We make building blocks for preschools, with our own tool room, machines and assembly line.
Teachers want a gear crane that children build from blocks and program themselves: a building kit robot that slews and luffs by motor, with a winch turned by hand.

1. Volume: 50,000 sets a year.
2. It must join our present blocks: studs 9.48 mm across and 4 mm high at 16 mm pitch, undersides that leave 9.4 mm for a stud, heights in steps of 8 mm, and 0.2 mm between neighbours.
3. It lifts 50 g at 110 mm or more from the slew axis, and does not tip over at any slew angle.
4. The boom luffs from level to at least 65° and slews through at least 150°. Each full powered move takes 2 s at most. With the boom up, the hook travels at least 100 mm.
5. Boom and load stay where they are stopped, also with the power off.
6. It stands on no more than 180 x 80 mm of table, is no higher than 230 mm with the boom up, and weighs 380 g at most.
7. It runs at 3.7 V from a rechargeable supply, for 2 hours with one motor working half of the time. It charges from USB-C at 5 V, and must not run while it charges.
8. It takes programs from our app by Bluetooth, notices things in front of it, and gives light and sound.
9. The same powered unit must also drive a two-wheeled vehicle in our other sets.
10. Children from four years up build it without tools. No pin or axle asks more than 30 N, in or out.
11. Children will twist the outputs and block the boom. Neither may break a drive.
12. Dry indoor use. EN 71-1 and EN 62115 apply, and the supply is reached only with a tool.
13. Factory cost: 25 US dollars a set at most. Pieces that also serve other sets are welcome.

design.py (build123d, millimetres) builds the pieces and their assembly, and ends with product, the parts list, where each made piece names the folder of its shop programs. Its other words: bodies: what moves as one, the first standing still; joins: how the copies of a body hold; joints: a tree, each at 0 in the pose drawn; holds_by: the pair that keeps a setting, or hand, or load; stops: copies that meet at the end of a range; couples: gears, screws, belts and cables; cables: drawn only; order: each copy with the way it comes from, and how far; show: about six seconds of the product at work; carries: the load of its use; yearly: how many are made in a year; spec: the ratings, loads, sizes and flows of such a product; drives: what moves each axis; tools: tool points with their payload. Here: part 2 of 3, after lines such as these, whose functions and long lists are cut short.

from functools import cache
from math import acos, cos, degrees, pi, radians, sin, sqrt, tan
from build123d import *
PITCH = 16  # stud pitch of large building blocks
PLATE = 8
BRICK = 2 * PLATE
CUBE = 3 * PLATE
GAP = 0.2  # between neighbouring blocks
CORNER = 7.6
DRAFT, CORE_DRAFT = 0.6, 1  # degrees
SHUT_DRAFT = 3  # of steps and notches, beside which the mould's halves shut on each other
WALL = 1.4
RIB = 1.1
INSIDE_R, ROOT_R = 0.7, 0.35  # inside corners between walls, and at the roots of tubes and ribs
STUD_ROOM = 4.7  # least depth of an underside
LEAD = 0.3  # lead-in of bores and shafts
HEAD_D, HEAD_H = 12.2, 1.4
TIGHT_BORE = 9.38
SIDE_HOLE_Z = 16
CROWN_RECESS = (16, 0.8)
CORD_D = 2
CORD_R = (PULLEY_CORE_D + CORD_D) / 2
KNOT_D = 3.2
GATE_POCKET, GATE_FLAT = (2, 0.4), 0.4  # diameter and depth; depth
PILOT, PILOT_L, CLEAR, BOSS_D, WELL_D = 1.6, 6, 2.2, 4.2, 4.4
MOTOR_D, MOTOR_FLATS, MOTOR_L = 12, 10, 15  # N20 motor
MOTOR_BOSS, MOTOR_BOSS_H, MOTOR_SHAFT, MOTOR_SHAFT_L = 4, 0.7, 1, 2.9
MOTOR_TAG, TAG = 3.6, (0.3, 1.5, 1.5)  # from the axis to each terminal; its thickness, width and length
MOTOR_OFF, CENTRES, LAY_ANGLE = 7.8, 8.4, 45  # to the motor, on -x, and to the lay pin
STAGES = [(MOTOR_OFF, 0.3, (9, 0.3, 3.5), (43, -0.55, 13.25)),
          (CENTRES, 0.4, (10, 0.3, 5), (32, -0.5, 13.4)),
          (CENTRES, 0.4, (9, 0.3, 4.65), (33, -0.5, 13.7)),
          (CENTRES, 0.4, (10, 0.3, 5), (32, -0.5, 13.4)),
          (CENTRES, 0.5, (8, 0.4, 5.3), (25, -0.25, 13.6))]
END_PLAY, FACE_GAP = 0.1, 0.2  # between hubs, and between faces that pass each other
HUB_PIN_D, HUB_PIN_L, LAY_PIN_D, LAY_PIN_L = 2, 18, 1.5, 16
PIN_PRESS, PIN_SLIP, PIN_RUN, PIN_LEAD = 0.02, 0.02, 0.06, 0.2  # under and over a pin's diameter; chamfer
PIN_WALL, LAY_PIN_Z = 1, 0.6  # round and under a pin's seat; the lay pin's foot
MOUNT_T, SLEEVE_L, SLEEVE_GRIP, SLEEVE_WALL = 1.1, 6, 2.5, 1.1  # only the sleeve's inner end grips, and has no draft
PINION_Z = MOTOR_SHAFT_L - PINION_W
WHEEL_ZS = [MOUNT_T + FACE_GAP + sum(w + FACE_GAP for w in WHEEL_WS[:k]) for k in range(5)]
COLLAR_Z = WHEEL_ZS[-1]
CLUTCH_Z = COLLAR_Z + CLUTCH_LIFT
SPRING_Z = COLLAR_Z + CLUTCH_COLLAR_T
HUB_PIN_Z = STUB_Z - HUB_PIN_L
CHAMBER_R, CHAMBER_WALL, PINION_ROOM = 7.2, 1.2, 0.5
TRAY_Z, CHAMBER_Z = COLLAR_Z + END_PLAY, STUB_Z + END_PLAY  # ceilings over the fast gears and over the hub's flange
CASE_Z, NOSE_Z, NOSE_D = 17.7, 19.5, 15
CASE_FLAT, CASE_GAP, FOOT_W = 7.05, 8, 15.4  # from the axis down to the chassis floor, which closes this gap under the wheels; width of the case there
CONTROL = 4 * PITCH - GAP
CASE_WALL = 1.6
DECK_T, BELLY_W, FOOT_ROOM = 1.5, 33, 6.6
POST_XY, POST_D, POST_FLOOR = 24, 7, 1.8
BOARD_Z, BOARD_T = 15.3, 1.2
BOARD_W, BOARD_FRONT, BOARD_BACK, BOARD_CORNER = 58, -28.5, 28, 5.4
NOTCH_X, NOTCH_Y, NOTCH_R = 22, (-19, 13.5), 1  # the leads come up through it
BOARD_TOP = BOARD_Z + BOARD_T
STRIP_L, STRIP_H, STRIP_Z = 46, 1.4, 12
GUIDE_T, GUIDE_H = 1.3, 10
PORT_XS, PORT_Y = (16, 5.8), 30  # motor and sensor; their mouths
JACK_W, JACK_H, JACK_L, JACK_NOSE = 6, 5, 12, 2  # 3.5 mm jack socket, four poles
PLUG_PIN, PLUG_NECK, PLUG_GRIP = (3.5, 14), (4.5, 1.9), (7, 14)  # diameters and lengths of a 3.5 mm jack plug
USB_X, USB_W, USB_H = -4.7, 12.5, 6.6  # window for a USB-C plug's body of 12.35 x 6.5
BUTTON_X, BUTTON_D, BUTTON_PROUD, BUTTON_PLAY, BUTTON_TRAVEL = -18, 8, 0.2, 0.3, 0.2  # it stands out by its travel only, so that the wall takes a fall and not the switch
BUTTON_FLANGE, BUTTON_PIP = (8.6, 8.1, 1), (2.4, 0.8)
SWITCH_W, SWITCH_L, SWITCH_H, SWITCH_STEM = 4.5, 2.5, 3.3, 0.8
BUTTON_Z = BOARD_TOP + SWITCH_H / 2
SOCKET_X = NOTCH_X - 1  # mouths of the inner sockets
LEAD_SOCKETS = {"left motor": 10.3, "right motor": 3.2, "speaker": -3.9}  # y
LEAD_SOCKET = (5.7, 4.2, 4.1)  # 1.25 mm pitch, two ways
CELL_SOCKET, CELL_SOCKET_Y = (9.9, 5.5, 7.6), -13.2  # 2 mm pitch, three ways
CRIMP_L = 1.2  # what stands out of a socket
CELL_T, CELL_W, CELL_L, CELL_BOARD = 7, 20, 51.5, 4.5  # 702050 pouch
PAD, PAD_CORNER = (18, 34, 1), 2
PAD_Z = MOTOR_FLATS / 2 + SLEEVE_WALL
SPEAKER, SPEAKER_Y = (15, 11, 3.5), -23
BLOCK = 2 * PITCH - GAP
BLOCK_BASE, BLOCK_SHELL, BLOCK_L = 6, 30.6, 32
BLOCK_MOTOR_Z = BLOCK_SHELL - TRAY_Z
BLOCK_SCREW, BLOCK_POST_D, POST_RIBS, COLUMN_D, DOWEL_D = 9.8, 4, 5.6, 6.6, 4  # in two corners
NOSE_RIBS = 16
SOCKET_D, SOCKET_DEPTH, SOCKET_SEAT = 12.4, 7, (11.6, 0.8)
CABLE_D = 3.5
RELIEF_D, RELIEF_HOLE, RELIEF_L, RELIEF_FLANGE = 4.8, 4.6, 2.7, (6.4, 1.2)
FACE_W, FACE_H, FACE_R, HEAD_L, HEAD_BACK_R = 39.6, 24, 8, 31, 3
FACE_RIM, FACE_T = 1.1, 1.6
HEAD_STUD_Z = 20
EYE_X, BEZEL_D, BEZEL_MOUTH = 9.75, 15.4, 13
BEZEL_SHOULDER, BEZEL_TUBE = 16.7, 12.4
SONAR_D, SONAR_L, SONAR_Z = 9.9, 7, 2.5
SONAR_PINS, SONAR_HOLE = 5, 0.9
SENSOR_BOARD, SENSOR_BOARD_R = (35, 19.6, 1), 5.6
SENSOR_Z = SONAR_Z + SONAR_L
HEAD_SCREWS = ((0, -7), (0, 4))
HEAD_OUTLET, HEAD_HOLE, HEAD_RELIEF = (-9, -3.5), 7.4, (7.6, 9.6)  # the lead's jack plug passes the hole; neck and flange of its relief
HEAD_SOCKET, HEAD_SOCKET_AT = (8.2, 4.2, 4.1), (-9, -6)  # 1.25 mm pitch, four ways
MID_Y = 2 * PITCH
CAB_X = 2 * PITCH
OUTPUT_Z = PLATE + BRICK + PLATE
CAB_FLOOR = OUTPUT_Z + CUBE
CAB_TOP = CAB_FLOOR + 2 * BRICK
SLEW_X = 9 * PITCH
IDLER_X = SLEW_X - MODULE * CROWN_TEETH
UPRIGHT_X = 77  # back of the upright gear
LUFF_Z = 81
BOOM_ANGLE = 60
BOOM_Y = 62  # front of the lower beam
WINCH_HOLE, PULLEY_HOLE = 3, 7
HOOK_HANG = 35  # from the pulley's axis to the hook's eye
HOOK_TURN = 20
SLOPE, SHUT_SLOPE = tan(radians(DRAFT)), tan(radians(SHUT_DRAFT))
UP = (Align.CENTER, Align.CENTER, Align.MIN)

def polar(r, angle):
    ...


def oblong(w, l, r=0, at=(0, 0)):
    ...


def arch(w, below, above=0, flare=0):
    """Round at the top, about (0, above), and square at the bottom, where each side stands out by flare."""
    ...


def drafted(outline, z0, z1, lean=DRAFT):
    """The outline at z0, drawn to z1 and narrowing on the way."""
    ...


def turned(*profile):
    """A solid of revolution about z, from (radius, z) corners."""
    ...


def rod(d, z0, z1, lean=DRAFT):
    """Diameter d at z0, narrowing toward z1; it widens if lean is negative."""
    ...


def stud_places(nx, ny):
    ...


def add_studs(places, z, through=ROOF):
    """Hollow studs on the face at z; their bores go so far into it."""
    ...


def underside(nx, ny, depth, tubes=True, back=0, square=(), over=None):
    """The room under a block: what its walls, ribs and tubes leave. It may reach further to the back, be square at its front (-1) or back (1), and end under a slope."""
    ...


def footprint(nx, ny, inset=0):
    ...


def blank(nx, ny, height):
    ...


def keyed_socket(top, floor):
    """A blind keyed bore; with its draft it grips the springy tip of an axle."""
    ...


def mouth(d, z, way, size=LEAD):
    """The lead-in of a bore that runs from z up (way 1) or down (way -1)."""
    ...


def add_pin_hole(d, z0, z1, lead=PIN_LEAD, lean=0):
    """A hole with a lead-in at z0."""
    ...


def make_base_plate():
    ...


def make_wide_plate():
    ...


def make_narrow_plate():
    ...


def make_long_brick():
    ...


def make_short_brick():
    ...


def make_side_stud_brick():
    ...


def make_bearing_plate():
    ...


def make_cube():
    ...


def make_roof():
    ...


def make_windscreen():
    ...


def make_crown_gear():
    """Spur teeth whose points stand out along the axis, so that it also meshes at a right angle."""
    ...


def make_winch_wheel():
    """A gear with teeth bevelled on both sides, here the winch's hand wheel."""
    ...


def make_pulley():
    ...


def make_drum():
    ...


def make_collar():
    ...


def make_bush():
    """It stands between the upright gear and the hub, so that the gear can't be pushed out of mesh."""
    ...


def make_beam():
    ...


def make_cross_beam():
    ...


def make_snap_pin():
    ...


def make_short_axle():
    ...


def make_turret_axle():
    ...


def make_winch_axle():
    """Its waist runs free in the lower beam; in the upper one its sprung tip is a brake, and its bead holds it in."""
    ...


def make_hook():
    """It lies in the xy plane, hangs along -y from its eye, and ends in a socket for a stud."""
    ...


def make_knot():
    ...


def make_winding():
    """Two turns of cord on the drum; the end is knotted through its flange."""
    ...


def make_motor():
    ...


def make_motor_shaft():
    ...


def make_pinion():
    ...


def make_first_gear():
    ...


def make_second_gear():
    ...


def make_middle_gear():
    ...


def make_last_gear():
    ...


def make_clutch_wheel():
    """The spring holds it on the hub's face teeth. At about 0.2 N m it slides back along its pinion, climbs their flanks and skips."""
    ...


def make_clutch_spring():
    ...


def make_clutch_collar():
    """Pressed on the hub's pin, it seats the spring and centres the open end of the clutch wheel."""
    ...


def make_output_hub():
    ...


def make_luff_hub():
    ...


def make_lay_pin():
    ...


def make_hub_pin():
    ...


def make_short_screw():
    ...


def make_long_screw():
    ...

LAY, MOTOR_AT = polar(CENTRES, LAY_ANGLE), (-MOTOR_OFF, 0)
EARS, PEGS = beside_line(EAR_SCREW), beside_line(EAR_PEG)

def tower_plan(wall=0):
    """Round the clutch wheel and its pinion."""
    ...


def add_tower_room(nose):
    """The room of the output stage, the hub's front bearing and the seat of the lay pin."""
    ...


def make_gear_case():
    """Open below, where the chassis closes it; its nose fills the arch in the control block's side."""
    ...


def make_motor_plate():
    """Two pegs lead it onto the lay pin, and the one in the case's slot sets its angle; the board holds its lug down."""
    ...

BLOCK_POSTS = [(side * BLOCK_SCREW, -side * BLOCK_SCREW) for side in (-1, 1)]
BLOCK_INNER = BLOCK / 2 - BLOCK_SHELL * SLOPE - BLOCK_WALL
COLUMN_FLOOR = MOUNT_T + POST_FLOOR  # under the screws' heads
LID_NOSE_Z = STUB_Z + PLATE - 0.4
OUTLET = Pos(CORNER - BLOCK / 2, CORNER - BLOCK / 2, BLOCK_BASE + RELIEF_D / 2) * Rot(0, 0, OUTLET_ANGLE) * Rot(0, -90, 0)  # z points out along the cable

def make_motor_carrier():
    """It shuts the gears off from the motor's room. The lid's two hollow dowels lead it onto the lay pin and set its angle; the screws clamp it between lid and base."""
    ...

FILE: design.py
def make_motor_lid():
    """The far end of the motor block, with the output stage and a ribbed nose round the hub; heights count from the motor's face."""
    top = BLOCK_L - BLOCK_MOTOR_Z
    with BuildPart() as part:
        add(drafted(footprint(2, 2, BLOCK_SHELL * SLOPE), TRAY_Z, top))
        fillet(part.edges().group_by(Axis.Z)[-1], 1)
        with Locations((0, 0, TRAY_Z - 1.5)), PolarLocations(BLOCK_INNER - 0.1 - RIB / 2, 4):  # lugs that centre it in the shell
            Box(RIB, 4, 1.5, align=UP)
        add(drafted(tower_plan(CHAMBER_WALL), top, CASE_Z))
        fillet(part.edges(Select.LAST).group_by(Axis.Z)[0], INSIDE_R)
        add(rod(NOSE_D - 0.6, CASE_Z, LID_NOSE_Z))
        with PolarLocations(NOSE_D / 2 - 0.2, NOSE_RIBS):
            add(drafted(oblong(1.4, RIB), CASE_Z, LID_NOSE_Z))
        add_tower_room(LID_NOSE_Z)
        with Locations(*BLOCK_POSTS):
            add(rod(COLUMN_D, TRAY_Z, MOUNT_T))
            add(turned((0, MOUNT_T), (DOWEL_D / 2, MOUNT_T), (DOWEL_D / 2, END_PLAY + PIN_LEAD), (DOWEL_D / 2 - PIN_LEAD, END_PLAY), (0, END_PLAY)))
            add(rod(WELL_D - 0.3, COLUMN_FLOOR, top, -DRAFT), mode=Mode.SUBTRACT)
            add(rod(CLEAR, 0, COLUMN_FLOOR, 0), mode=Mode.SUBTRACT)
    return part.part


def outlet_notch():
    """The notch in the shell's rim for the strain relief."""
    return OUTLET * Rot(0, 0, -90) * drafted(arch(RELIEF_HOLE, RELIEF_D, flare=RELIEF_D * SHUT_SLOPE), 3, CORNER + 2, 0)


def make_motor_shell():
    """A square tube with a keyed socket for an axle above and below."""
    face, inner = BLOCK / 2 - PITCH * SLOPE, BLOCK / 2 - SOCKET_DEPTH - 1.3
    sides = [Location((0, 0, PITCH), (way, 0, 0)) for way in (-90, 90)]
    with BuildPart() as bosses:
        with Locations(*sides):
            add(rod(SOCKET_D, face - 1, inner - 1, 0))
        for way in (-1, 1):
            add(drafted(oblong(PITCH, 2 * inner), PITCH, PITCH + way * SOCKET_D, -CORE_DRAFT), mode=Mode.SUBTRACT)
    with BuildPart() as part:
        add(drafted(footprint(2, 2, BLOCK_BASE * SLOPE), BLOCK_BASE, BLOCK_SHELL))
        for end in (BLOCK_BASE, BLOCK_SHELL):
            add(drafted(footprint(2, 2, BLOCK / 2 - BLOCK_INNER - (abs(end - PITCH) - BLOCK_SHELL + PITCH) * SLOPE), end, PITCH), mode=Mode.SUBTRACT)
        add(bosses.part)
        with Locations(*sides):
            add(keyed_socket(BLOCK / 2, BLOCK / 2 - SOCKET_DEPTH), mode=Mode.SUBTRACT)
            add(rod(SOCKET_SEAT[0], BLOCK / 2, face - SOCKET_SEAT[1]), mode=Mode.SUBTRACT)
            add(mouth(TIGHT_BORE, face - SOCKET_SEAT[1], -1), mode=Mode.SUBTRACT)
        add(outlet_notch(), mode=Mode.SUBTRACT)
    return part.part


def make_motor_base():
    inner = BLOCK_INNER - (BLOCK_SHELL + BLOCK_BASE - 2 * PITCH) * SLOPE
    with BuildPart() as part:
        add(drafted(footprint(2, 2), 0, BLOCK_BASE))
        add(underside(2, 2, STUD_ROOM), mode=Mode.SUBTRACT)
        with Locations((0, 0, BLOCK_BASE)), PolarLocations(inner - 0.1 - RIB / 2, 4):  # lugs that centre the shell
            Box(RIB, 6, 1.5, align=UP)
        with Locations(MOTOR_AT):  # keeps the motor in its sleeve
            add(rod(MOTOR_BOSS - 0.4, BLOCK_BASE, BLOCK_MOTOR_Z - MOTOR_L - MOTOR_BOSS_H - END_PLAY))
        with Locations(*BLOCK_POSTS):
            add(rod(BLOCK_POST_D, BLOCK_MOTOR_Z, BLOCK_BASE, -DRAFT))
            for angle in (-45, 45):  # the carrier rests on these ribs
                add(drafted(Rot(0, 0, angle) * oblong(POST_RIBS, RIB), BLOCK_MOTOR_Z, BLOCK_BASE, -DRAFT))
            add_pin_hole(PILOT + 0.05, BLOCK_MOTOR_Z, BLOCK_BASE + 1, lean=DRAFT)
    return part.part


def relief(d, flange):
    bore, end = CABLE_D / 2, -RELIEF_L - RELIEF_FLANGE[1]
    return turned((bore, 0), (d / 2 - LEAD, 0), (d / 2, -LEAD), (d / 2, -RELIEF_L), (flange / 2, -RELIEF_L), (flange / 2, end), (bore, end))


def make_strain_relief():
    with BuildPart() as part:
        add(relief(RELIEF_D, RELIEF_FLANGE[0]))
        Box(RELIEF_D, 2 * RELIEF_FLANGE[0], 4 * RELIEF_L, mode=Mode.INTERSECT)
    return part.part


def make_head_relief():
    return relief(*HEAD_RELIEF)


# ======== Control block
POSTS = [(x, y) for x in (-POST_XY, POST_XY) for y in (-POST_XY, POST_XY)]
MOTOR_X = CONTROL / 2 - NOSE_Z  # from the middle to each motor's face
INNER = CONTROL / 2 - CASE_WALL
TO_BACK, TO_FRONT, TO_RIGHT = Rot(-90, 0, 0), Rot(90, 0, 0), Rot(0, 0, 90) * Rot(90, 0, 0)  # where they turn +z
PORT_Z = BOARD_TOP + JACK_H / 2
USB_Z = BOARD_TOP + 1.6


def make_control_cover():
    ceiling = CUBE - CASE_WALL
    with BuildPart() as part:
        add(blank(4, 4, CUBE))
        add(drafted(footprint(4, 4, CASE_WALL), 0, ceiling), mode=Mode.SUBTRACT)
        add_studs(stud_places(4, 4), CUBE, through=0)
        with Locations(*POSTS):
            add(rod(BOSS_D + 0.4, BOARD_TOP, ceiling, -DRAFT))
            add(rod(PILOT, BOARD_TOP, CUBE - 0.9, 0), mode=Mode.SUBTRACT)
        with Locations(TO_RIGHT):
            Cylinder(NOSE_D / 2 + 0.05, 2 * CONTROL, mode=Mode.SUBTRACT)
        with Locations(Pos(0, 0, STRIP_Z) * TO_FRONT):
            add(drafted(oblong(STRIP_L, STRIP_H, 0.6), INNER - 1, CONTROL, 0), mode=Mode.SUBTRACT)
        with Locations(*[(x, PORT_Y - JACK_NOSE) for x in PORT_XS]):  # ribs beside its nose and behind it hold each socket against its plug
            with GridLocations(JACK_H + 0.1 + RIB + 0.1, 0, 2, 1):
                add(drafted(oblong(RIB + 0.1, JACK_NOSE + 1, at=(0, (JACK_NOSE + 1.1) / 2)), ceiling, BOARD_TOP + 1))
            add(drafted(oblong(JACK_W, RIB + 0.1, at=(0, -JACK_L - RIB / 2 - 0.1)), ceiling, BOARD_TOP + 2))
        with Locations(*[Pos(x, 0, PORT_Z) * TO_BACK for x in PORT_XS]):  # they bear the plugs' necks
            add(rod(PLUG_NECK[0] + 0.1, INNER - 1, CONTROL, 0), mode=Mode.SUBTRACT)
            add(mouth(PLUG_NECK[0] + 0.1, CONTROL / 2 - PORT_Z * SLOPE + 0.05, -1), mode=Mode.SUBTRACT)
        with Locations(Pos(USB_X, 0, USB_Z) * TO_BACK):
            add(drafted(oblong(USB_W, USB_H, 1.2), INNER - 1, CONTROL, 0), mode=Mode.SUBTRACT)
        with Locations(Pos(BUTTON_X, 0, BUTTON_Z) * TO_BACK):
            add(rod(BUTTON_D + 0.3, INNER - 1, CONTROL, 0), mode=Mode.SUBTRACT)
    return part.part


def nose_notches():
    """The notches in both sides of the chassis, in which the gear cases' noses lie."""
    return drafted(oblong(2 * CONTROL, NOSE_D + 0.3), DECK_T, -CASE_FLAT, SHUT_DRAFT)


def make_chassis():
    """Two rails whose ends are sockets for studs, a belly for the drives and a deck that centres the cover."""
    trough, rail_x = BELLY_W / 2 - WALL, 1.5 * PITCH
    w, l, h = SPEAKER
    with BuildPart() as room:
        add(drafted(oblong(2 * INNER + 0.1, 2 * trough, 1), DECK_T, -CASE_FLAT))
        fillet(room.edges().group_by(Axis.Z)[0], INSIDE_R)
        add(drafted(oblong(2 * INNER + 0.1, FOOT_W + 0.6), DECK_T, -CASE_FLAT))  # square where the gear cases stand
    with BuildPart() as part:
        with GridLocations(2 * rail_x, 0, 2, 1):
            add(drafted(footprint(1, 4), 0, -PLATE))
        add(drafted(oblong(2 * rail_x, BELLY_W), 0, -PLATE))
        add(drafted(footprint(4, 4, CASE_WALL + 0.1), 0, DECK_T))
        under_deck = part.faces().filter_by(lambda f: f.normal_at().Z < -0.5).group_by(Axis.Z)[-1]
        fillet([e for e in under_deck.edges() if abs(e.center().Y) < INNER - 1], INSIDE_R)
        with Locations(*POSTS):
            add(rod(POST_D, BOARD_Z, DECK_T, -DRAFT))
            fillet(part.edges(Select.LAST).group_by(Axis.Z)[0], INSIDE_R)
            add(rod(WELL_D, BOARD_Z - POST_FLOOR, FOOT_ROOM - PLATE, -DRAFT), mode=Mode.SUBTRACT)
            add(rod(CLEAR, BOARD_Z - POST_FLOOR, BOARD_Z, 0), mode=Mode.SUBTRACT)
        for x, y in POSTS:
            with Locations((x, y, -PLATE)):
                add(underside(1, 1, FOOT_ROOM, square=(-1 if y > 0 else 1,)), mode=Mode.SUBTRACT)
        add(room.part, mode=Mode.SUBTRACT)
        add(nose_notches(), mode=Mode.SUBTRACT)
        with PolarLocations(0, 2):
            behind = MOTOR_X - END_PLAY - RIB / 2
            add(drafted(oblong(RIB, 5, at=(behind, 2.5)), -CASE_FLAT, -3))  # two stops behind each motor plate
            add(drafted(oblong(RIB, 4.4, at=(behind, trough - 1.7)), -CASE_FLAT, 0))
            add(drafted(oblong(RIB + 0.1, 4, at=(MOTOR_X - MOTOR_L - MOTOR_BOSS_H - END_PLAY - RIB / 2, -MOTOR_OFF)), -CASE_FLAT, DECK_T))  # one behind each motor, between its terminals
            add(drafted(oblong(PAD[0] / 2, RIB + 0.1, at=(PAD[0] / 4, -trough - RIB / 2 - 0.2)), DECK_T, PAD_Z))  # under the cell, beside the way of the leads
        with Locations((0, SPEAKER_Y)):  # frame and grille of the speaker
            add(drafted(oblong(w + 2.2, l + 2.2, 2), DECK_T, DECK_T + 2))
            add(drafted(oblong(w + 0.2, l + 0.2, 1), DECK_T, DECK_T + 2, 0), mode=Mode.SUBTRACT)
            with GridLocations(3, 0, 4, 1):
                add(drafted(oblong(1.5, l - 4, 0.7), 0, DECK_T, 0), mode=Mode.SUBTRACT)
    return part.part


def make_light_guide():
    """z points out through the slit, from the inside of the wall."""
    with BuildPart() as part:
        extrude(oblong(STRIP_L + 0.04, STRIP_H + 0.04, 0.62), CASE_WALL)
        extrude(oblong(STRIP_L + 2, GUIDE_H, 1, (0, GUIDE_H / 2 - 2)), -GUIDE_T)  # the board's edge stands behind it
    return part.part


def make_button():
    """A hollow cap; the corners of its flange keep it in, and its pip bears on the switch."""
    (w, h, t), (pip, reach), top = BUTTON_FLANGE, BUTTON_PIP, BUTTON_PLAY + CASE_WALL + BUTTON_PROUD
    with BuildPart() as part:
        extrude(oblong(w, h, 0.8), -t)
        add(rod(BUTTON_D, 0, top))
        fillet(part.edges().sort_by(Axis.Z)[-1], 0.6)
        add(rod(BUTTON_D - 2.4, -t, top - WALL), mode=Mode.SUBTRACT)
        add(rod(pip, top - WALL, -t - reach))
    return part.part


GUIDE_Y = (STRIP_Z + GUIDE_H - 2) * SLOPE - INNER
BUTTON_Y = INNER - (BUTTON_Z + BUTTON_FLANGE[1] / 2) * SLOPE - BUTTON_PLAY
SWITCH_Y = BUTTON_Y - BUTTON_FLANGE[2] - BUTTON_PIP[1] - SWITCH_STEM - SWITCH_L / 2


def make_switch():
    with BuildPart() as part:
        Box(SWITCH_W, SWITCH_H, SWITCH_L)
        add(rod(2.04, SWITCH_L / 2, SWITCH_L / 2 - 1 - BUTTON_TRAVEL, 0), mode=Mode.SUBTRACT)
    return part.part


def make_switch_plunger():
    return rod(2, SWITCH_L / 2 - 1, SWITCH_L / 2 + SWITCH_STEM, 0)


BOARD_OUTLINE = [(-BOARD_W / 2, BOARD_FRONT, BOARD_CORNER), (BOARD_W / 2, BOARD_FRONT, BOARD_CORNER), (BOARD_W / 2, NOTCH_Y[0], NOTCH_R), (NOTCH_X, NOTCH_Y[0], NOTCH_R),
                 (NOTCH_X, NOTCH_Y[1], NOTCH_R), (BOARD_W / 2, NOTCH_Y[1], NOTCH_R), (BOARD_W / 2, BOARD_BACK, BOARD_CORNER), (-BOARD_W / 2, BOARD_BACK, BOARD_CORNER)]  # x, y, radius


def make_main_board():
    with BuildPart() as part:
        with BuildSketch() as plan:
            Polygon(*[(x, y) for x, y, _ in BOARD_OUTLINE], align=None)
            for x, y, r in BOARD_OUTLINE:
                fillet(plan.vertices().sort_by_distance((x, y, 0))[0], r)
        extrude(amount=BOARD_T)
        with Locations(*POSTS):
            Cylinder(CLEAR / 2, BOARD_T, align=UP, mode=Mode.SUBTRACT)
    return part.part


def socket(w, h, l, wall):
    """A keyed socket that stands on z = 0 and is open at the top."""
    with BuildPart() as part:
        Box(w, h, l, align=UP)
        with Locations((0, 0, l)):
            add(blade(w - 2 * wall, h - 2 * wall, l - 1.2), mode=Mode.SUBTRACT)
    return part.part


def blade(w, h, l):
    """What enters a socket: one corner is cut off as its key."""
    with BuildSketch() as outline:
        Rectangle(w, h)
        chamfer(outline.vertices().group_by(Axis.X)[-1].sort_by(Axis.Y)[-1], 0.7)
    return drafted(outline.sketch, 0, -l, 0)


def crimp_plug(w, h, l):
    with BuildPart() as part:
        add(blade(w - 1.17, h - 1.17, l - 1.2))
        Box(w - 0.4, h - 0.6, CRIMP_L, align=UP)
    return part.part


def jack():
    with BuildPart() as part:
        add(drafted(oblong(JACK_W, JACK_H), -JACK_NOSE, -JACK_NOSE - JACK_L, 0))
        add(rod(JACK_H - 0.1, 0, -JACK_NOSE, 0))
        add_pin_hole(PLUG_PIN[0] - PIN_PRESS, 0, -JACK_NOSE - JACK_L)
    return part.part


def jack_plug():
    (pin, depth), (neck, shoulder), (grip, length) = PLUG_PIN, PLUG_NECK, PLUG_GRIP
    end = shoulder + length
    return turned((0, -depth), (pin / 2 - 1, -depth), (pin / 2, 1.5 - depth), (pin / 2, 0), (neck / 2, 0), (neck / 2, shoulder), (grip / 2 - LEAD, shoulder), (grip / 2, shoulder + LEAD),
                  (grip / 2, end - 4), (CABLE_D / 2 + 0.6, end), (0, end))


def make_motor_port():
    return jack()


def make_motor_plug():
    return jack_plug()


def make_sensor_port():
    return jack()


def make_sensor_plug():
    return jack_plug()


def make_lead_socket():
    return socket(*LEAD_SOCKET, 0.6)


def make_lead_plug():
    return crimp_plug(*LEAD_SOCKET)


def make_cell_socket():
    return socket(*CELL_SOCKET, 0.6)


def make_cell_plug():
    return crimp_plug(*CELL_SOCKET)


def make_cell():
    with BuildPart() as part:
        with Locations((0, CELL_BOARD / 2)):
            Box(CELL_W, CELL_L - CELL_BOARD, CELL_T, align=UP)
        fillet(part.edges().filter_by(Axis.Y), 0.3 * CELL_T)
        with Locations((0, (CELL_BOARD - CELL_L) / 2, CELL_T / 2)):  # protection board and thermistor under tape
            Box(CELL_W - 1.5, CELL_BOARD, 3.6)
    return part.part


def make_cell_pad():
    with BuildPart() as part:
        extrude(oblong(*PAD[:2], PAD_CORNER), PAD[2])
    return part.part


def make_speaker():
    w, l, h = SPEAKER
    with BuildPart() as part:
        extrude(oblong(w, l, 1), h - 1)
        extrude(oblong(w - 5, l - 3, 1), h)  # magnet
        extrude(oblong(w - 2.4, l - 2.4, 1), 0.6, mode=Mode.SUBTRACT)  # diaphragm
    return part.part


# ======== Sensor head
def face_outline(inset=0):
    return oblong(FACE_W - 2 * inset, FACE_H - 2 * inset, FACE_R - inset)


HEAD_FLOOR = SENSOR_Z + SENSOR_BOARD[2] + POST_FLOOR  # under the screws' heads
HEAD_ROOM_BACK = HEAD_L - CASE_WALL - HEAD_STUD_Z - (PITCH - GAP) / 2 + WALL


def make_head_shell():
    back = HEAD_L - CASE_WALL
    with BuildPart() as room:
        add(drafted(face_outline(CASE_WALL), 0, back))
        fillet(room.edges().group_by(Axis.Z)[-1], HEAD_BACK_R - CASE_WALL)
        box = STUD_ROOM + WALL  # round the underside that grips two studs
        add(drafted(oblong(FACE_W, 2 * box + 0.4, at=(0, FACE_H / 2)), HEAD_L, HEAD_STUD_Z - (PITCH - GAP) / 2), mode=Mode.SUBTRACT)
        fillet(room.edges(Select.NEW), INSIDE_R)
        with Locations(Location(HEAD_SCREWS[0]), Location(HEAD_SCREWS[1]) * Rot(0, 0, 180)):
            add(drafted(arch(POST_D + 0.4, 5), HEAD_L, HEAD_FLOOR - POST_FLOOR), mode=Mode.SUBTRACT)
        fillet(room.edges(Select.NEW), ROOT_R)
    with BuildPart() as part:
        add(drafted(face_outline(), 0, HEAD_L))
        fillet(part.edges().group_by(Axis.Z)[-1], HEAD_BACK_R)
        add(room.part, mode=Mode.SUBTRACT)
        add(drafted(face_outline(FACE_RIM), 0, FACE_T), mode=Mode.SUBTRACT)
        with Locations(Pos(0, FACE_H / 2, HEAD_STUD_Z) * TO_FRONT):
            add(underside(2, 1, STUD_ROOM, back=HEAD_ROOM_BACK - 0.4, square=(-1, 1)), mode=Mode.SUBTRACT)
        with Locations(*HEAD_SCREWS):
            add(rod(WELL_D - 0.2, HEAD_FLOOR, HEAD_L, -DRAFT), mode=Mode.SUBTRACT)
            add(rod(CLEAR, HEAD_FLOOR - POST_FLOOR, HEAD_FLOOR, 0), mode=Mode.SUBTRACT)
        with Locations(HEAD_OUTLET):
            add(rod(HEAD_HOLE, back, HEAD_L, 0), mode=Mode.SUBTRACT)
    return part.part


def face_gate():
    """The pocket for the gate, behind the face's lower edge."""
    return drafted(oblong(2 * GATE_POCKET[0], 2 * GATE_FLAT, at=(0, FACE_H / 2 - FACE_RIM - 0.1)), FACE_T, FACE_T / 2, SHUT_DRAFT)


def make_head_face():
    with BuildPart() as part:
        add(drafted(face_outline(FACE_RIM + 0.1), FACE_T, 0))
        chamfer(part.edges().group_by(Axis.Z)[0], LEAD)
        add(face_gate(), mode=Mode.SUBTRACT)
        with Locations(*HEAD_SCREWS):
            add(rod(BOSS_D, FACE_T, SENSOR_Z))
            add(rod(PILOT, SENSOR_Z, FACE_T, 0), mode=Mode.SUBTRACT)
        with GridLocations(2 * EYE_X, 0, 2, 1):
            add(rod(BEZEL_D + 0.1, 0, FACE_T, 0), mode=Mode.SUBTRACT)
    return part.part


def make_eye_bezel():
    bore, shoulder = SONAR_D / 2 + 0.1, FACE_T + 1.2
    return turned((BEZEL_MOUTH / 2, 0), (BEZEL_D / 2 - LEAD, 0), (BEZEL_D / 2, LEAD), (BEZEL_D / 2, FACE_T), (BEZEL_SHOULDER / 2, FACE_T), (BEZEL_SHOULDER / 2, shoulder),
                  (BEZEL_TUBE / 2 + 0.1, shoulder), (BEZEL_TUBE / 2, SENSOR_Z), (bore + 0.1, SENSOR_Z), (bore, SONAR_Z), (BEZEL_MOUTH / 2 - 0.7, 0.7))


def make_transducer():
    with BuildPart() as part:
        Cylinder(SONAR_D / 2, SONAR_L, align=UP)
        fillet(part.edges().sort_by(Axis.Z)[0], 0.5)
        add(rod(SONAR_D - 2.4, 0, 0.4, 30), mode=Mode.SUBTRACT)  # mesh
        with GridLocations(SONAR_PINS, 0, 2, 1):
            add(rod(0.7, SONAR_L, SONAR_L + 2, 0))
    return part.part


SONAR_HOLES = [(side * EYE_X + way * SONAR_PINS / 2, 0) for side in (-1, 1) for way in (-1, 1)]


def make_sensor_board():
    w, l, t = SENSOR_BOARD
    with BuildPart() as part:
        extrude(oblong(w, l, SENSOR_BOARD_R), t)
        with Locations(*HEAD_SCREWS):
            Cylinder(CLEAR / 2, t, align=UP, mode=Mode.SUBTRACT)
        with Locations(*SONAR_HOLES):
            Cylinder(SONAR_HOLE / 2, t, align=UP, mode=Mode.SUBTRACT)
    return part.part


def make_head_socket():
    return socket(*HEAD_SOCKET, 0.6)


def make_head_plug():
    return crimp_plug(*HEAD_SOCKET)


# ======== Places
SIDEWAYS_Z = CAB_FLOOR + BRICK
CONTROL_AT = Pos(CAB_X, MID_Y, OUTPUT_Z)
BLOCK_AT = Pos(SLEW_X, MID_Y - PITCH, LUFF_Z) * TO_BACK
HEAD_AT = Pos(CAB_X, PITCH / 2 - HEAD_STUD_Z, CAB_TOP + BRICK + FACE_H / 2) * TO_BACK
TEETH_DOWN, OVER = Rot(0, 180, 0), Rot(180, 0, 0)
UPRIGHT_AT = Pos(UPRIGHT_X, MID_Y, OUTPUT_Z) * TO_RIGHT * Rot(0, 0, -90)
LIFT = polar(PITCH, BOOM_ANGLE)


def on_boom(hole, layer):
    """At a hole of the boom, so many plates behind the front of its lower beam; x runs up the boom and z to the back."""
    return Pos(SLEW_X + hole * LIFT[0], BOOM_Y + layer * PLATE, LUFF_Z + hole * LIFT[1]) * TO_BACK * Rot(0, 0, -BOOM_ANGLE)


def spot(place, *at):
    return [round(v, 3) for v in (place * Pos(*at)).position]


def way(place, *along):
    return [round(v, 4) for v in (place * Pos(*along)).position - place.position]


CORD_TOP = on_boom(PULLEY_HOLE, -0.5).position + Vector(CORD_R, 0, 0)
HOOK_AT = Pos(CORD_TOP - Vector(0, 0, HOOK_HANG)) * Rot(0, 0, HOOK_TURN) * TO_FRONT
KNOT_Y = 1.85  # over the middle of the eye

# The three drives: right output (slew), left output, motor block (luff); and how far each hub is turned
DRIVES = [CONTROL_AT * Pos(MOTOR_X, 0) * TO_RIGHT, CONTROL_AT * Rot(0, 0, 180) * Pos(MOTOR_X, 0) * TO_RIGHT, BLOCK_AT * Pos(0, 0, BLOCK_MOTOR_Z)]
HUB_TURNS = [0, 0, -BOOM_ANGLE]


def train(drive, turn):
    """Places of the hub, of the last, middle, second and first compound gear and of the motor's pinion, each turned into mesh with the one before."""
    places = [drive * Rot(0, 0, turn)]
    shafts = [(MOTOR_AT, 180), ((0, 0), LAY_ANGLE + 180), (LAY, LAY_ANGLE), ((0, 0), LAY_ANGLE + 180), (LAY, LAY_ANGLE)]  # each pinion's place, and the way to it from its wheel
    for (_, _, pinion, wheel), (at, toward), z in list(zip(STAGES, shafts, [PINION_Z, *WHEEL_ZS]))[::-1]:
        turn = toward + 180 + 180 / pinion[0] - (turn - toward) * wheel[0] / pinion[0]
        places.append(drive * Pos(*at, z) * Rot(0, 0, turn))
    return places


TRAINS = [train(drive, turn) for drive, turn in zip(DRIVES, HUB_TURNS)]
MOTORS = [drive * Pos(*MOTOR_AT) * Rot(0, 0, turn) for drive, turn in zip(DRIVES, (0, 0, 90))]
PORTS = [CONTROL_AT * Pos(x, PORT_Y, PORT_Z) * TO_BACK for x in PORT_XS]
LEADS = {name: CONTROL_AT * Pos(SOCKET_X - LEAD_SOCKET[2], y, BOARD_TOP + LEAD_SOCKET[1] / 2) * TO_RIGHT for name, y in LEAD_SOCKETS.items()}
CELL_SOCKET_PLACE = CONTROL_AT * Pos(SOCKET_X - CELL_SOCKET[2], CELL_SOCKET_Y, BOARD_TOP + CELL_SOCKET[1] / 2) * TO_RIGHT
SWITCH_AT = CONTROL_AT * Pos(BUTTON_X, SWITCH_Y, BOARD_TOP + SWITCH_H / 2) * TO_BACK
HEAD_SOCKET_PLACE = HEAD_AT * Pos(*HEAD_SOCKET_AT, SENSOR_Z + SENSOR_BOARD[2])
RELIEFS = [BLOCK_AT * OUTLET * Pos(0, 0, CORNER - 0.25), HEAD_AT * Pos(*HEAD_OUTLET, HEAD_L - CASE_WALL + RELIEF_L)]

if __name__ == "__main__":
    wide_plate, long_brick, short_brick, side_stud_brick = make_wide_plate(), make_long_brick(), make_short_brick(), make_side_stud_brick()
    bearing_plate, cube, crown_gear, collar, beam = make_bearing_plate(), make_cube(), make_crown_gear(), make_collar(), make_beam()
    snap_pin, short_axle, bezel, transducer = make_snap_pin(), make_short_axle(), make_eye_bezel(), make_transducer()
    motor, motor_shaft, pinion, gear_case, motor_plate = make_motor(), make_motor_shaft(), make_pinion(), make_gear_case(), make_motor_plate()
    first_gear, second_gear, middle_gear, last_gear = make_first_gear(), make_second_gear(), make_middle_gear(), make_last_gear()
    clutch_wheel, clutch_spring, clutch_collar = make_clutch_wheel(), make_clutch_spring(), make_clutch_collar()
    output_hub, lay_pin, hub_pin = make_output_hub(), make_lay_pin(), make_hub_pin()
    short_screw, long_screw, lead_socket, lead_plug = make_short_screw(), make_long_screw(), make_lead_socket(), make_lead_plug()
    ACROSS = Rot(0, 0, 90)
    assembly = Compound(children=[
        Pos(5 * PITCH, MID_Y, 0) * make_base_plate(),  # Base plate-1
        Pos(PITCH, MID_Y, 0) * wide_plate,  # Wide plate-1
        Pos(SLEW_X, MID_Y, 0) * wide_plate,  # Wide plate-2
        Pos(SLEW_X - PITCH, MID_Y, PLATE) * wide_plate,  # Wide plate-3
        Pos(CAB_X, PITCH, CAB_TOP) * ACROSS * wide_plate,  # Wide plate-4
        Pos(CAB_X, 3 * PITCH, CAB_TOP) * ACROSS * wide_plate,  # Wide plate-5
        Pos(SLEW_X + PITCH / 2, MID_Y, PLATE) * make_narrow_plate(),  # Narrow plate-1
        *[Pos(CAB_X, row * PITCH, z) * long_brick for row, z in ((0.5, PLATE), (3.5, PLATE), (3.5, CAB_FLOOR), (3.5, CAB_FLOOR + BRICK))],  # Long brick
        *[Pos(PITCH / 2, MID_Y, CAB_FLOOR + k * BRICK) * short_brick for k in (0, 1)],  # Short brick

        *[Pos(4 * PITCH, MID_Y + y, SIDEWAYS_Z) * TO_RIGHT * short_brick for y in (-PITCH / 2, PITCH / 2)],  # Short brick
        *[Pos(3.5 * PITCH, MID_Y, CAB_FLOOR + k * BRICK) * side_stud_brick for k in (0, 1)],  # Side stud brick
        Pos(SLEW_X, MID_Y, 2 * PLATE + CUBE) * bearing_plate,  # Bearing plate-1
        Pos(4 * PITCH + BRICK, MID_Y, SIDEWAYS_Z) * TO_RIGHT * bearing_plate,  # Bearing plate-2
        Pos(CAB_X, 3 * PITCH, CAB_TOP + PLATE) * bearing_plate,  # Bearing plate-3
        Pos(SLEW_X, MID_Y, 2 * PLATE) * cube,  # Cube-1
        Pos(IDLER_X - SIDE_HOLE_Z, MID_Y, SIDEWAYS_Z) * TO_RIGHT * cube,  # Cube-2
        Pos(CAB_X, 0, CAB_FLOOR) * make_windscreen(),  # Windscreen-1
        Pos(CAB_X, PITCH / 2, CAB_TOP) * make_roof(),  # Roof-1
        UPRIGHT_AT * crown_gear,  # Crown gear-1
        Pos(IDLER_X, MID_Y, CAB_FLOOR) * TEETH_DOWN * crown_gear,  # Crown gear-2
        Pos(SLEW_X, MID_Y, CAB_FLOOR) * TEETH_DOWN * crown_gear,  # Crown gear-3
        UPRIGHT_AT * Pos(0, 0, PLATE + HEAD_H) * OVER * short_axle,  # Short axle-1
        UPRIGHT_AT * Pos(0, 0, CROWN_RECESS[1]) * OVER * make_bush(),  # Bush-1
        on_boom(0, 2) * OVER * short_axle,  # Short axle-2
        Pos(SLEW_X, MID_Y, 2 * PLATE + END_PLAY) * make_turret_axle(),  # Turret axle-1
        Pos(IDLER_X, MID_Y, CAB_FLOOR - 2 * PLATE) * snap_pin,  # Snap pin-1
        on_boom(1, 0) * snap_pin,  # Snap pin-2
        on_boom(WINCH_HOLE + 1, 0) * snap_pin,  # Snap pin-3
        on_boom(PULLEY_HOLE, 2) * OVER * Rot(0, 0, -BOOM_ANGLE) * snap_pin,  # Snap pin-4
        Pos(IDLER_X, MID_Y, CAB_FLOOR - 1.5 * PLATE) * collar,  # Collar-1
        on_boom(PULLEY_HOLE, 0.5) * Rot(0, 0, BOOM_ANGLE) * collar,  # Collar-2
        on_boom(0, 0.5) * beam,  # Beam-1
        on_boom(WINCH_HOLE, 1.5) * beam,  # Beam-2
        on_boom(0, 1.5) * make_cross_beam(),  # Cross beam-1
        on_boom(WINCH_HOLE, -2) * make_winch_axle(),  # Winch axle-1
        on_boom(WINCH_HOLE, -1.5) * make_winch_wheel(),  # Winch wheel-1
        on_boom(WINCH_HOLE, -0.5) * make_drum(),  # Drum-1
        on_boom(WINCH_HOLE, -0.5) * make_winding(),  # Cord winding-1
        on_boom(PULLEY_HOLE, -0.5) * make_pulley(),  # Pulley-1
        HOOK_AT * make_hook(),  # Hook-1
        HOOK_AT * Pos(0, KNOT_Y) * make_knot(),  # Knot-1
        *[place * motor for place in MOTORS],  # Motor
        *[t[5] * Pos(0, 0, -PINION_Z) * motor_shaft for t in TRAINS],  # Motor shaft
        *[t[5] * pinion for t in TRAINS],  # Pinion
        *[t[4] * first_gear for t in TRAINS],  # First gear
        *[t[3] * second_gear for t in TRAINS],  # Second gear
        *[t[2] * middle_gear for t in TRAINS],  # Middle gear
        *[t[1] * last_gear for t in TRAINS],  # Last gear
        *[t[0] * Pos(0, 0, CLUTCH_Z) * clutch_wheel for t in TRAINS],  # Clutch wheel
        *[t[0] * Pos(0, 0, SPRING_Z) * clutch_spring for t in TRAINS],  # Clutch spring
        *[t[0] * Pos(0, 0, COLLAR_Z) * clutch_collar for t in TRAINS],  # Clutch collar
        *[t[0] * output_hub for t in TRAINS[:2]],  # Output hub
        TRAINS[2][0] * make_luff_hub(),  # Luff hub-1
        *[t[0] * Pos(0, 0, HUB_PIN_Z) * hub_pin for t in TRAINS],  # Hub pin
        *[drive * Pos(*LAY, LAY_PIN_Z) * lay_pin for drive in DRIVES],  # Lay pin
        *[drive * gear_case for drive in DRIVES[:2]],  # Gear case
        *[drive * motor_plate for drive in DRIVES[:2]],  # Motor plate
        *[drive * Pos(ear) * OVER * short_screw for drive in DRIVES[:2] for ear in EARS],  # Short screw
        DRIVES[2] * make_motor_carrier(),  # Motor carrier-1
        DRIVES[2] * make_motor_lid(),  # Motor lid-1
        BLOCK_AT * make_motor_shell(),  # Motor shell-1
        BLOCK_AT * make_motor_base(),  # Motor base-1
        RELIEFS[0] * make_strain_relief(),  # Strain relief-1
        RELIEFS[1] * make_head_relief(),  # Head relief-1
        CONTROL_AT * make_chassis(),  # Chassis-1
        CONTROL_AT * make_control_cover(),  # Control cover-1
        CONTROL_AT * Pos(0, GUIDE_Y, STRIP_Z) * TO_FRONT * make_light_guide(),  # Light guide-1
        CONTROL_AT * Pos(BUTTON_X, BUTTON_Y, BUTTON_Z) * TO_BACK * make_button(),  # Button-1
        SWITCH_AT * make_switch(),  # Switch-1
        SWITCH_AT * make_switch_plunger(),  # Switch plunger-1
        CONTROL_AT * Pos(0, 0, BOARD_Z) * make_main_board(),  # Main board-1
        PORTS[0] * make_motor_port(),  # Motor port-1
        PORTS[0] * make_motor_plug(),  # Motor plug-1
        PORTS[1] * make_sensor_port(),  # Sensor port-1
        PORTS[1] * make_sensor_plug(),  # Sensor plug-1
        *[place * lead_socket for place in LEADS.values()],  # Lead socket
        *[place * Pos(0, 0, LEAD_SOCKET[2]) * lead_plug for place in LEADS.values()],  # Lead plug
        CELL_SOCKET_PLACE * make_cell_socket(),  # Cell socket-1
        CELL_SOCKET_PLACE * Pos(0, 0, CELL_SOCKET[2]) * make_cell_plug(),  # Cell plug-1
        CONTROL_AT * Pos(0, 0, PAD_Z) * make_cell_pad(),  # Cell pad-1
        CONTROL_AT * Pos(0, 0, PAD_Z + PAD[2]) * make_cell(),  # Cell-1
        CONTROL_AT * Pos(0, SPEAKER_Y, DECK_T) * make_speaker(),  # Speaker-1
        *[CONTROL_AT * Pos(x, y, BOARD_Z - POST_FLOOR) * OVER * long_screw for x, y in POSTS],  # Long screw
        HEAD_AT * make_head_shell(),  # Head shell-1
        HEAD_AT * make_head_face(),  # Head face-1
        *[HEAD_AT * Pos(x, 0) * bezel for x in (-EYE_X, EYE_X)],  # Eye bezel
        *[HEAD_AT * Pos(x, 0, SONAR_Z) * transducer for x in (-EYE_X, EYE_X)],  # Transducer
        HEAD_AT * Pos(0, 0, SENSOR_Z) * make_sensor_board(),  # Sensor board-1
        HEAD_SOCKET_PLACE * make_head_socket(),  # Head socket-1
        HEAD_SOCKET_PLACE * Pos(0, 0, HEAD_SOCKET[2]) * make_head_plug(),  # Head plug-1
        *[HEAD_AT * Pos(x, y, HEAD_FLOOR) * long_screw for x, y in HEAD_SCREWS],  # Long screw
        *[DRIVES[2] * Pos(x, y, COLUMN_FLOOR) * long_screw for x, y in BLOCK_POSTS],  # Long screw
    ])

# ======== The product
BLUE, WHITE, YELLOW, LEMON, LIME = "#45bdf2 plastic", "#f4f4f4 plastic", "#fbbf1e plastic", "#fdd535 plastic", "#b4d316 plastic"
ORANGE, GREY, DARK, NATURAL = "#f26d21 plastic", "#a4a4a6 plastic", "#38383a plastic", "#ece8dc plastic"
POM = "acetal (POM)"
MOTOR = "brushed DC motor N20, 3.7 V, 18000 rpm, 0.05 A free, 1.1 A at stall, with a knurled shaft and a ring varistor against sparks"
SWITCH = "tactile switch without pegs, 4.5 x 3.4 x 3.3, side push, surface mount, 3.2 N"
JACK = "jack socket PJ-320D, 3.5 mm, 4 poles, with locating pegs, 0.5 A, 5000 matings"
JACK_PLUG = "jack plug 3.5 mm, 4 poles, moulded on its cable"
Z, Y, X = [0, 0, 1], [0, 1, 0], [1, 0, 0]


def made(name, finish, material="ABS"):
    return {name: {"folder": name.lower().replace(" ", "_"), "material": material, "finish": finish}}


def bought(name, what, material, finish, grams, **more):
    return {name: {"bought": what, "material": material, "finish": finish, "grams": grams, **more}}


def copies(name, *numbers):
    return [f"{name}-{n}" for n in numbers]


def put(what, side=None, travel=20, **more):
    step = {"put": [what] if isinstance(what, str) else what, **more}
    return {**step, "from": side, "travel": travel} if side else step


def each(parts, side):
    return [put(part, side) for part in parts]


def back(direction):
    return [-v for v in direction]


# Each drive: its name, the body that carries it, its output's joint, its hub, its case and its motor's plate
TRAIN_NAMES = [("right", "base", "slew input", "Output hub-1", "Gear case-1", "Motor plate-1"), ("left", "base", "left output", "Output hub-2", "Gear case-2", "Motor plate-2"),
               ("luff", "turret", "luff", "Luff hub-1", "Motor lid-1", "Motor carrier-1")]
gear_bodies, gear_joints, gear_couples, gear_joins, gear_steps, output_parts = {}, [], [], [], [], []
for n, ((side, carrier, output, stub, case, plate), drive, places) in enumerate(zip(TRAIN_NAMES, DRIVES, TRAINS), 1):
    axis, inward = way(drive, 0, 0, 1), way(drive, 0, 0, -1)
    gears = [f"{name} gear-{n}" for name in ("Last", "Middle", "Second", "First")]
    shafts = [(gear.split("-")[0].lower(), [gear]) for gear in gears] + [("rotor", [f"Pinion-{n}", f"Motor shaft-{n}"])]
    leader, wheel = output, f"Clutch wheel-{n}"
    for (shaft, parts), (_, _, small, large), place in zip(shafts, STAGES[::-1], places[1:]):
        name = f"{side} {shaft}"
        gear_bodies[name] = parts
        gear_joints.append({"name": name, "type": "hinge", "on": carrier, "moves": name, "at": spot(place, 0, 0, 1), "axis": axis})
        gear_couples.append({"follows": name, "drive": leader, "ratio": -large[0] / small[0], "between": [parts[0], wheel]})
        leader, wheel = name, parts[0]
    clutch = [f"Clutch wheel-{n}", f"Clutch spring-{n}", f"Clutch collar-{n}", f"Hub pin-{n}"]
    output_parts.append([stub, *clutch])
    gear_joins += [[f"Pinion-{n}", f"Motor shaft-{n}", "press"], [f"Motor-{n}", plate, "press"], [f"Hub pin-{n}", stub, "press"], [f"Clutch collar-{n}", f"Hub pin-{n}", "press"], [f"Lay pin-{n}", case, "press"]]
    # The case lies on its nose, and each gear drops onto a pin that stands already
    gear_steps += [
        {"group": f"{side} pin", "steps": [put(f"Hub pin-{n}"), put(f"Clutch collar-{n}", inward)]},
        {"group": f"{side} hub", "steps": [put(stub), *each([*clutch[:2], f"@{side} pin"], inward)]},
        {"group": f"{side} motor", "steps": [put([f"Motor-{n}", f"Motor shaft-{n}"]), put(f"Pinion-{n}", axis)]},
        {"group": f"{side} drive", "steps": [put(case), put(f"Lay pin-{n}", inward), put(f"@{side} hub", inward, 30), *each([*gears, plate], inward),
                                             *([put(copies("Short screw", 2 * n - 1, 2 * n), inward)] if carrier == "base" else []), put(f"@{side} motor", inward)]}]


def lead(d, finish, body, place, *points):
    """A cable through points (x, y, z), or (x, y, z, direction), of one place on one body."""
    return {"d": d, "finish": finish, "through": [[body, spot(place, *p[:3]), *([way(place, *p[3])] if p[3:] else [])] for p in points]}


STUDS = [("Long brick-1", "Wide plate-1"), ("Long brick-1", "Base plate-1"), ("Long brick-2", "Wide plate-1"), ("Long brick-2", "Base plate-1"),
         ("Wide plate-3", "Base plate-1"), ("Wide plate-3", "Wide plate-2"), ("Narrow plate-1", "Wide plate-2"), ("Cube-1", "Wide plate-3"), ("Cube-1", "Narrow plate-1"), ("Bearing plate-1", "Cube-1"),
         ("Chassis-1", "Long brick-1"), ("Chassis-1", "Long brick-2"), ("Long brick-3", "Control cover-1"), ("Long brick-4", "Long brick-3"),
         ("Short brick-1", "Control cover-1"), ("Short brick-2", "Short brick-1"), ("Side stud brick-1", "Control cover-1"), ("Side stud brick-2", "Side stud brick-1"),
         *[(brick, carrier) for brick in copies("Short brick", 3, 4) for carrier in copies("Side stud brick", 1, 2)],
         ("Bearing plate-2", "Short brick-3"), ("Bearing plate-2", "Short brick-4"), ("Cube-2", "Bearing plate-2"), ("Windscreen-1", "Control cover-1"),
         *[("Wide plate-4", under) for under in ("Windscreen-1", "Short brick-2", "Side stud brick-2")], *[("Wide plate-5", under) for under in ("Long brick-4", "Short brick-2", "Side stud brick-2")],
         ("Roof-1", "Windscreen-1"), ("Roof-1", "Wide plate-4"), ("Bearing plate-3", "Wide plate-5"), ("Head shell-1", "Roof-1")]
ON_AXLES = [("Short axle-1", "Crown gear-1"), ("Short axle-1", "Output hub-1"), ("Snap pin-1", "Collar-1"), ("Snap pin-1", "Crown gear-2"), ("Turret axle-1", "Crown gear-3"), ("Turret axle-1", "Motor shell-1"),
            ("Short axle-2", "Cross beam-1"), ("Short axle-2", "Beam-1"), ("Short axle-2", "Luff hub-1"), ("Snap pin-2", "Beam-1"), ("Snap pin-2", "Cross beam-1"), ("Snap pin-3", "Beam-1"), ("Snap pin-3", "Beam-2"),
            ("Snap pin-4", "Beam-2"), ("Snap pin-4", "Collar-2"), ("Winch axle-1", "Winch wheel-1"), ("Winch axle-1", "Drum-1")]
PLUG_END = PLUG_NECK[1] + PLUG_GRIP[1]
RELIEF_END = -RELIEF_L - RELIEF_FLANGE[1]
DRUM_AT, PULLEY_AT = on_boom(WINCH_HOLE, -0.5), on_boom(PULLEY_HOLE, -0.5)
UPWARD, LEFTWARD = (0, 0, 1), (-1, 0, 0)

# Rails: VBAT, 3.7 V from the protected cell through a 1.5 A resettable fuse; VSYS, the same behind the power switch Q1, 1.5 A at most, for both motor drivers and the regulator;
# +3V3, 0.2 A, for the radio module and the head; VBUS, 5 V from USB-C, 0.25 A, for the charger, which reads the cell's thermistor by the third lead and stops outside 0 to 45 C.
# Slew motor: driver U5, by the right motor's leads. Left motor: driver U4, by its leads. Luff motor: driver U4, by the motor port and the dark cable. Speaker: driver U5, by its leads.
# The drivers sleep until they are woken, and hold each motor to 0.36 A (0.4 W in a stall); the controller reads the peaks of that chopped current and stops a stalled motor. Their plugs bear 0.5 A or more.
# Ultrasonic head: +3V3, ground, trigger and echo, by the sensor port and the grey cable. Motor and signals share tip and first ring, so a plug in the wrong port does no harm.
# The button toggles Q1 through a latch of its own, whatever the controller does: it cuts the drives and all else but the latch's 7 uA. A charging lead holds Q1 off too.
cables = [
    {"d": CORD_D, "finish": "white cord", "through": [["boom", spot(DRUM_AT, 0, -CORD_R, 0), way(DRUM_AT, 1, 0, 0)],
                                                     *[["boom", spot(PULLEY_AT, *polar(CORD_R, a), 0), way(PULLEY_AT, *polar(1, a + 90), 0)] for a in range(-90, BOOM_ANGLE + 1, 30)],
                                                     ["hook", spot(HOOK_AT, 0, KNOT_Y + KNOT_D / 2, 0), back(Z)]]},
    {"d": CABLE_D, "finish": "#4a4a4c rubber", "through": [["base", spot(PORTS[0], 0, 0, PLUG_END), Y], ["base", [57, 101, 44]], ["base", [80, 104, 42]], ["base", [93, 81, 60]], ["base", [101, 58, 83]], ["base", [108, 38, 99]],
                                                           ["turret", spot(RELIEFS[0], 0, 0, 2), way(RELIEFS[0], 0, 0, -1)], ["turret", spot(RELIEFS[0], 0, 0, RELIEF_END), way(RELIEFS[0], 0, 0, -1)]]},
    {"d": CABLE_D, "finish": "#9c9c9e rubber", "through": [["base", spot(PORTS[1], 0, 0, PLUG_END), Y], ["base", [39, 92, 66], Z], ["base", [42, 74, 107]], ["base", [36, 56, 123]], ["base", [28, 42, 130]],
                                                           ["base", spot(RELIEFS[1], 0, 0, 1), back(Y)], ["base", spot(RELIEFS[1], 0, 0, RELIEF_END), back(Y)]]},
]
# Inside the head the four cores make a loop of about 30 mm, so that the board is plugged in before the shell closes
for k, colour in enumerate(("red pvc", "yellow pvc", "white pvc", "black pvc")):
    off, (x, y) = 0.8 * (k - 1.5), HEAD_OUTLET
    loop = [(-11 + (4.6 + off) * cos(radians(a)), -2.2 + (4.6 + off) * sin(radians(a)), z) for a, z in ((40, 24.5), (110, 23.3), (180, 22.1), (240, 20.6))]
    cables.append(lead(0.6, colour, "base", HEAD_AT, (x + off, y, HEAD_L - CASE_WALL - RELIEF_FLANGE[1], (0, 0, -1)), *loop,
                       (HEAD_SOCKET_AT[0] - 1.25 * (k - 1.5), HEAD_SOCKET_AT[1], SENSOR_Z + SENSOR_BOARD[2] + HEAD_SOCKET[2] + CRIMP_L, (0, 0, -1))))


def to_socket(y, height):
    """Up through the board's notch, and round into a plug."""
    return (NOTCH_X + 6, y, BOARD_Z + 0.5, UPWARD), (SOCKET_X + CRIMP_L, y, BOARD_TOP + height / 2, LEFTWARD)


TAG_X = MOTOR_L + TAG[2] - MOTOR_X
for pole, colour in ((-1, "red pvc"), (1, "black pvc")):
    pin, tag = pole * 0.6, MOTOR_OFF + pole * MOTOR_TAG
    cables += [
        lead(0.6, colour, "base", CONTROL_AT, (-TAG_X, -tag, 0, LEFTWARD), (pin - 7, -tag - 3, 3), (pin - 5, -16.5, 4.4), (1, pin - 18.4, 5.5), (12, pin - 18.4, 5.5), (19, pin - 14, 8), (25, pin - 5, 10.5),
             *to_socket(LEAD_SOCKETS["right motor"] + pin, LEAD_SOCKET[1])),
        lead(0.6, colour, "base", CONTROL_AT, (TAG_X, tag, 0, (1, 0, 0)), (7 - pin, tag + 3, 3), (8.5 - pin, 16.5, 4.2), (14, 18.2 + pin, 7), (22, 17.2 + pin, 11), (26.5, 14 + pin, 12.3),
             *to_socket(LEAD_SOCKETS["left motor"] + pin, LEAD_SOCKET[1])),
        lead(0.6, colour, "base", CONTROL_AT, (5, SPEAKER_Y + pole, DECK_T + SPEAKER[2] - 0.4, (1, 0, 0.3)), (13, pin - 21, 7), (19, pin - 16.5, 9.6), (25, pin - 10, 11.2),
             *to_socket(LEAD_SOCKETS["speaker"] + pin, LEAD_SOCKET[1])),
        lead(0.6, colour, "turret", BLOCK_AT, (*spot(OUTLET, 0, pin, CORNER - 4.25), (1, 0.4, 0)), *([(-4.6, -5.5, 6.8), (-3.8, 0, 6.8)] if pole > 0 else []), (0.75 * pole - MOTOR_OFF, pole * MOTOR_TAG, 6.8))]
for k, colour in enumerate(("red pvc", "yellow pvc", "black pvc"), -1):
    cables.append(lead(0.9, colour, "base", CONTROL_AT, (CELL_W / 2 - 0.75, (CELL_BOARD - CELL_L) / 2 + 1.2 * k, PAD_Z + PAD[2] + CELL_T / 2, (1, 0, 0)), (17, k - 20.5, 11), (23.5, k - 16.5, 12),
                       *to_socket(CELL_SOCKET_Y + 2 * k, CELL_SOCKET[1])))

product = {
    "name": "Block robot built as a gear crane",
    "yearly": 50000,
    "pieces": {
        **made("Base plate", BLUE), **made("Wide plate", BLUE), **made("Narrow plate", BLUE), **made("Bearing plate", BLUE), **made("Cube", BLUE), **made("Roof", BLUE),
        **made("Long brick", WHITE), **made("Short brick", YELLOW), **made("Side stud brick", YELLOW), **made("Windscreen", "smoked grey clear", "PC"),
        **made("Crown gear", LIME), **made("Winch wheel", ORANGE), **made("Hook", ORANGE), **made("Drum", LEMON), **made("Pulley", LEMON), **made("Collar", YELLOW), **made("Bush", GREY), **made("Beam", GREY), **made("Cross beam", GREY),
        **made("Snap pin", LEMON, POM), **made("Short axle", GREY, POM), **made("Winch axle", "#c4c6cc plastic", POM), **made("Turret axle", GREY, POM),
        **made("Pinion", NATURAL, "PA6"), **made("First gear", NATURAL, POM), **made("Second gear", NATURAL, POM), **made("Middle gear", NATURAL, POM), **made("Last gear", NATURAL, POM),
        **made("Clutch wheel", NATURAL, POM), **made("Clutch spring", "steel", "spring steel"), **made("Clutch collar", "brass", "brass C260"), **made("Output hub", DARK, POM), **made("Luff hub", DARK, POM),
        **made("Gear case", DARK), **made("Motor plate", DARK), **made("Motor carrier", DARK), **made("Motor lid", WHITE), **made("Motor shell", WHITE), **made("Motor base", WHITE), **made("Strain relief", DARK, "TPE"), **made("Head relief", GREY, "TPE"),
        **made("Chassis", DARK), **made("Control cover", WHITE), **made("Light guide", "#46627a plastic", "PC"), **made("Button", GREY), **made("Cell pad", "black foam", "foam"), **made("Main board", "green", "FR4"),
        **made("Head shell", WHITE), **made("Head face", WHITE), **made("Eye bezel", "#4c4c4e plastic"), **made("Sensor board", "green", "FR4"),
        "Short screw": {"bought": "TAPPING 2x6", "finish": "blackened steel"}, "Long screw": {"bought": "TAPPING 2x8"},
        **bought("Lay pin", f"gear shaft {LAY_PIN_D} x {LAY_PIN_L}, hardened and ground", "bearing steel 100Cr6", "steel", 0.22),
        **bought("Hub pin", f"gear shaft {HUB_PIN_D} x {HUB_PIN_L}, knurled at one end, hardened and ground", "bearing steel 100Cr6", "steel", 0.44),
        **bought("Motor", MOTOR, "steel", "zinc steel", 5.2), **bought("Motor shaft", MOTOR, "steel", "steel", 0.1),
        **bought("Cell", "lithium polymer pouch cell 702050, 3.7 V, 700 mAh, with protection board, 10k thermistor and three leads", "foil pouch, lithium polymer", "silver foil", 15),
        **bought("Speaker", "micro loudspeaker 15 x 11 x 3.5, 8 ohm, 0.5 W", "steel", "zinc steel", 1.5),
        **bought("Transducer", "ultrasonic transducer 10 mm, 40 kHz", "aluminium", "#242426 paint", 0.7),
        **bought("Switch", SWITCH, "PA6", "black plastic", 0.1), **bought("Switch plunger", SWITCH, "PA6", "black plastic", 0.02),
        **bought("Motor port", JACK, "PA6", "black plastic", 0.5), **bought("Motor plug", JACK_PLUG, "PVC", "#4a4a4c plastic", 1.8),
        **bought("Sensor port", JACK, "PA6", "black plastic", 0.5), **bought("Sensor plug", JACK_PLUG, "PVC", "#9c9c9e plastic", 1.8),
        **bought("Lead socket", "keyed board socket, 2 ways, 1.25 mm, side entry, 1 A", "PA6", NATURAL, 0.1), **bought("Lead plug", "keyed crimp plug, 2 ways, 1.25 mm, 1 A", "PA6", NATURAL, 0.05),
        **bought("Cell socket", "keyed board socket, 3 ways, 2 mm, side entry, 2 A", "PA6", NATURAL, 0.3), **bought("Cell plug", "keyed crimp plug, 3 ways, 2 mm, 2 A", "PA6", NATURAL, 0.15),
        **bought("Head socket", "keyed board socket, 4 ways, 1.25 mm, top entry, 1 A", "PA6", NATURAL, 0.1), **bought("Head plug", "keyed crimp plug, 4 ways, 1.25 mm, 1 A", "PA6", NATURAL, 0.1),
        **bought("Cord winding", "braided polyester cord 2 mm", "cord", "white cord", 0.4), **bought("Knot", "knot in braided polyester cord 2 mm", "cord", "white cord", 0.03),
    },
    "bodies": {
        "base": ["Base plate-1"],
        "turret": ["Motor shell-1", "Turret axle-1", "Crown gear-3", "Motor base-1", "Motor lid-1", "Motor carrier-1", "Motor-3", "Lay pin-3", "Strain relief-1", *copies("Long screw", 7, 8)],
        "boom": ["Beam-1", "Beam-2", "Cross beam-1", "Short axle-2", "Collar-2", *copies("Snap pin", 2, 3, 4), *output_parts[2]],
        "winch": ["Winch axle-1", "Winch wheel-1", "Drum-1", "Cord winding-1"],
        "pulley": ["Pulley-1"],
        "hook": ["Hook-1", "Knot-1"],
        "idler": ["Crown gear-2", "Snap pin-1", "Collar-1"],
        "slew input": ["Crown gear-1", "Short axle-1", "Bush-1", *output_parts[0]],
        "left output": output_parts[1],
        "button": ["Button-1", "Switch plunger-1"],
        **gear_bodies,
    },
    "joins": [
        *[[a, b, "press"] for a, b in STUDS + ON_AXLES], *gear_joins,  # keyways carry the torque; a bead or a sprung tip holds each axle in
        ["Snap pin-1", "Cube-2", "snap"], ["Pulley-1", "Snap pin-4", "snap"], ["Winch axle-1", "Beam-2", "snap"],
        ["Light guide-1", "Control cover-1", "press"], ["Strain relief-1", "Motor shell-1", "press"], ["Head relief-1", "Head shell-1", "press"],
        ["Cell pad-1", "Chassis-1", "glue"], ["Cell-1", "Cell pad-1", "glue"], ["Speaker-1", "Chassis-1", "glue"], ["Cord winding-1", "Drum-1", "linked"],
        *[[part, "Main board-1", "solder"] for part in ["Switch-1", "Motor port-1", "Sensor port-1", "Cell socket-1", *copies("Lead socket", 1, 2, 3)]],
        *[[part, "Sensor board-1", "solder"] for part in ["Head socket-1", *copies("Transducer", 1, 2)]],
        ["Motor plug-1", "Motor port-1", "press"], ["Sensor plug-1", "Sensor port-1", "press"], *[[f"Lead plug-{n}", f"Lead socket-{n}", "press"] for n in (1, 2, 3)], ["Cell plug-1", "Cell socket-1", "press"], ["Head plug-1", "Head socket-1", "press"],
    ],
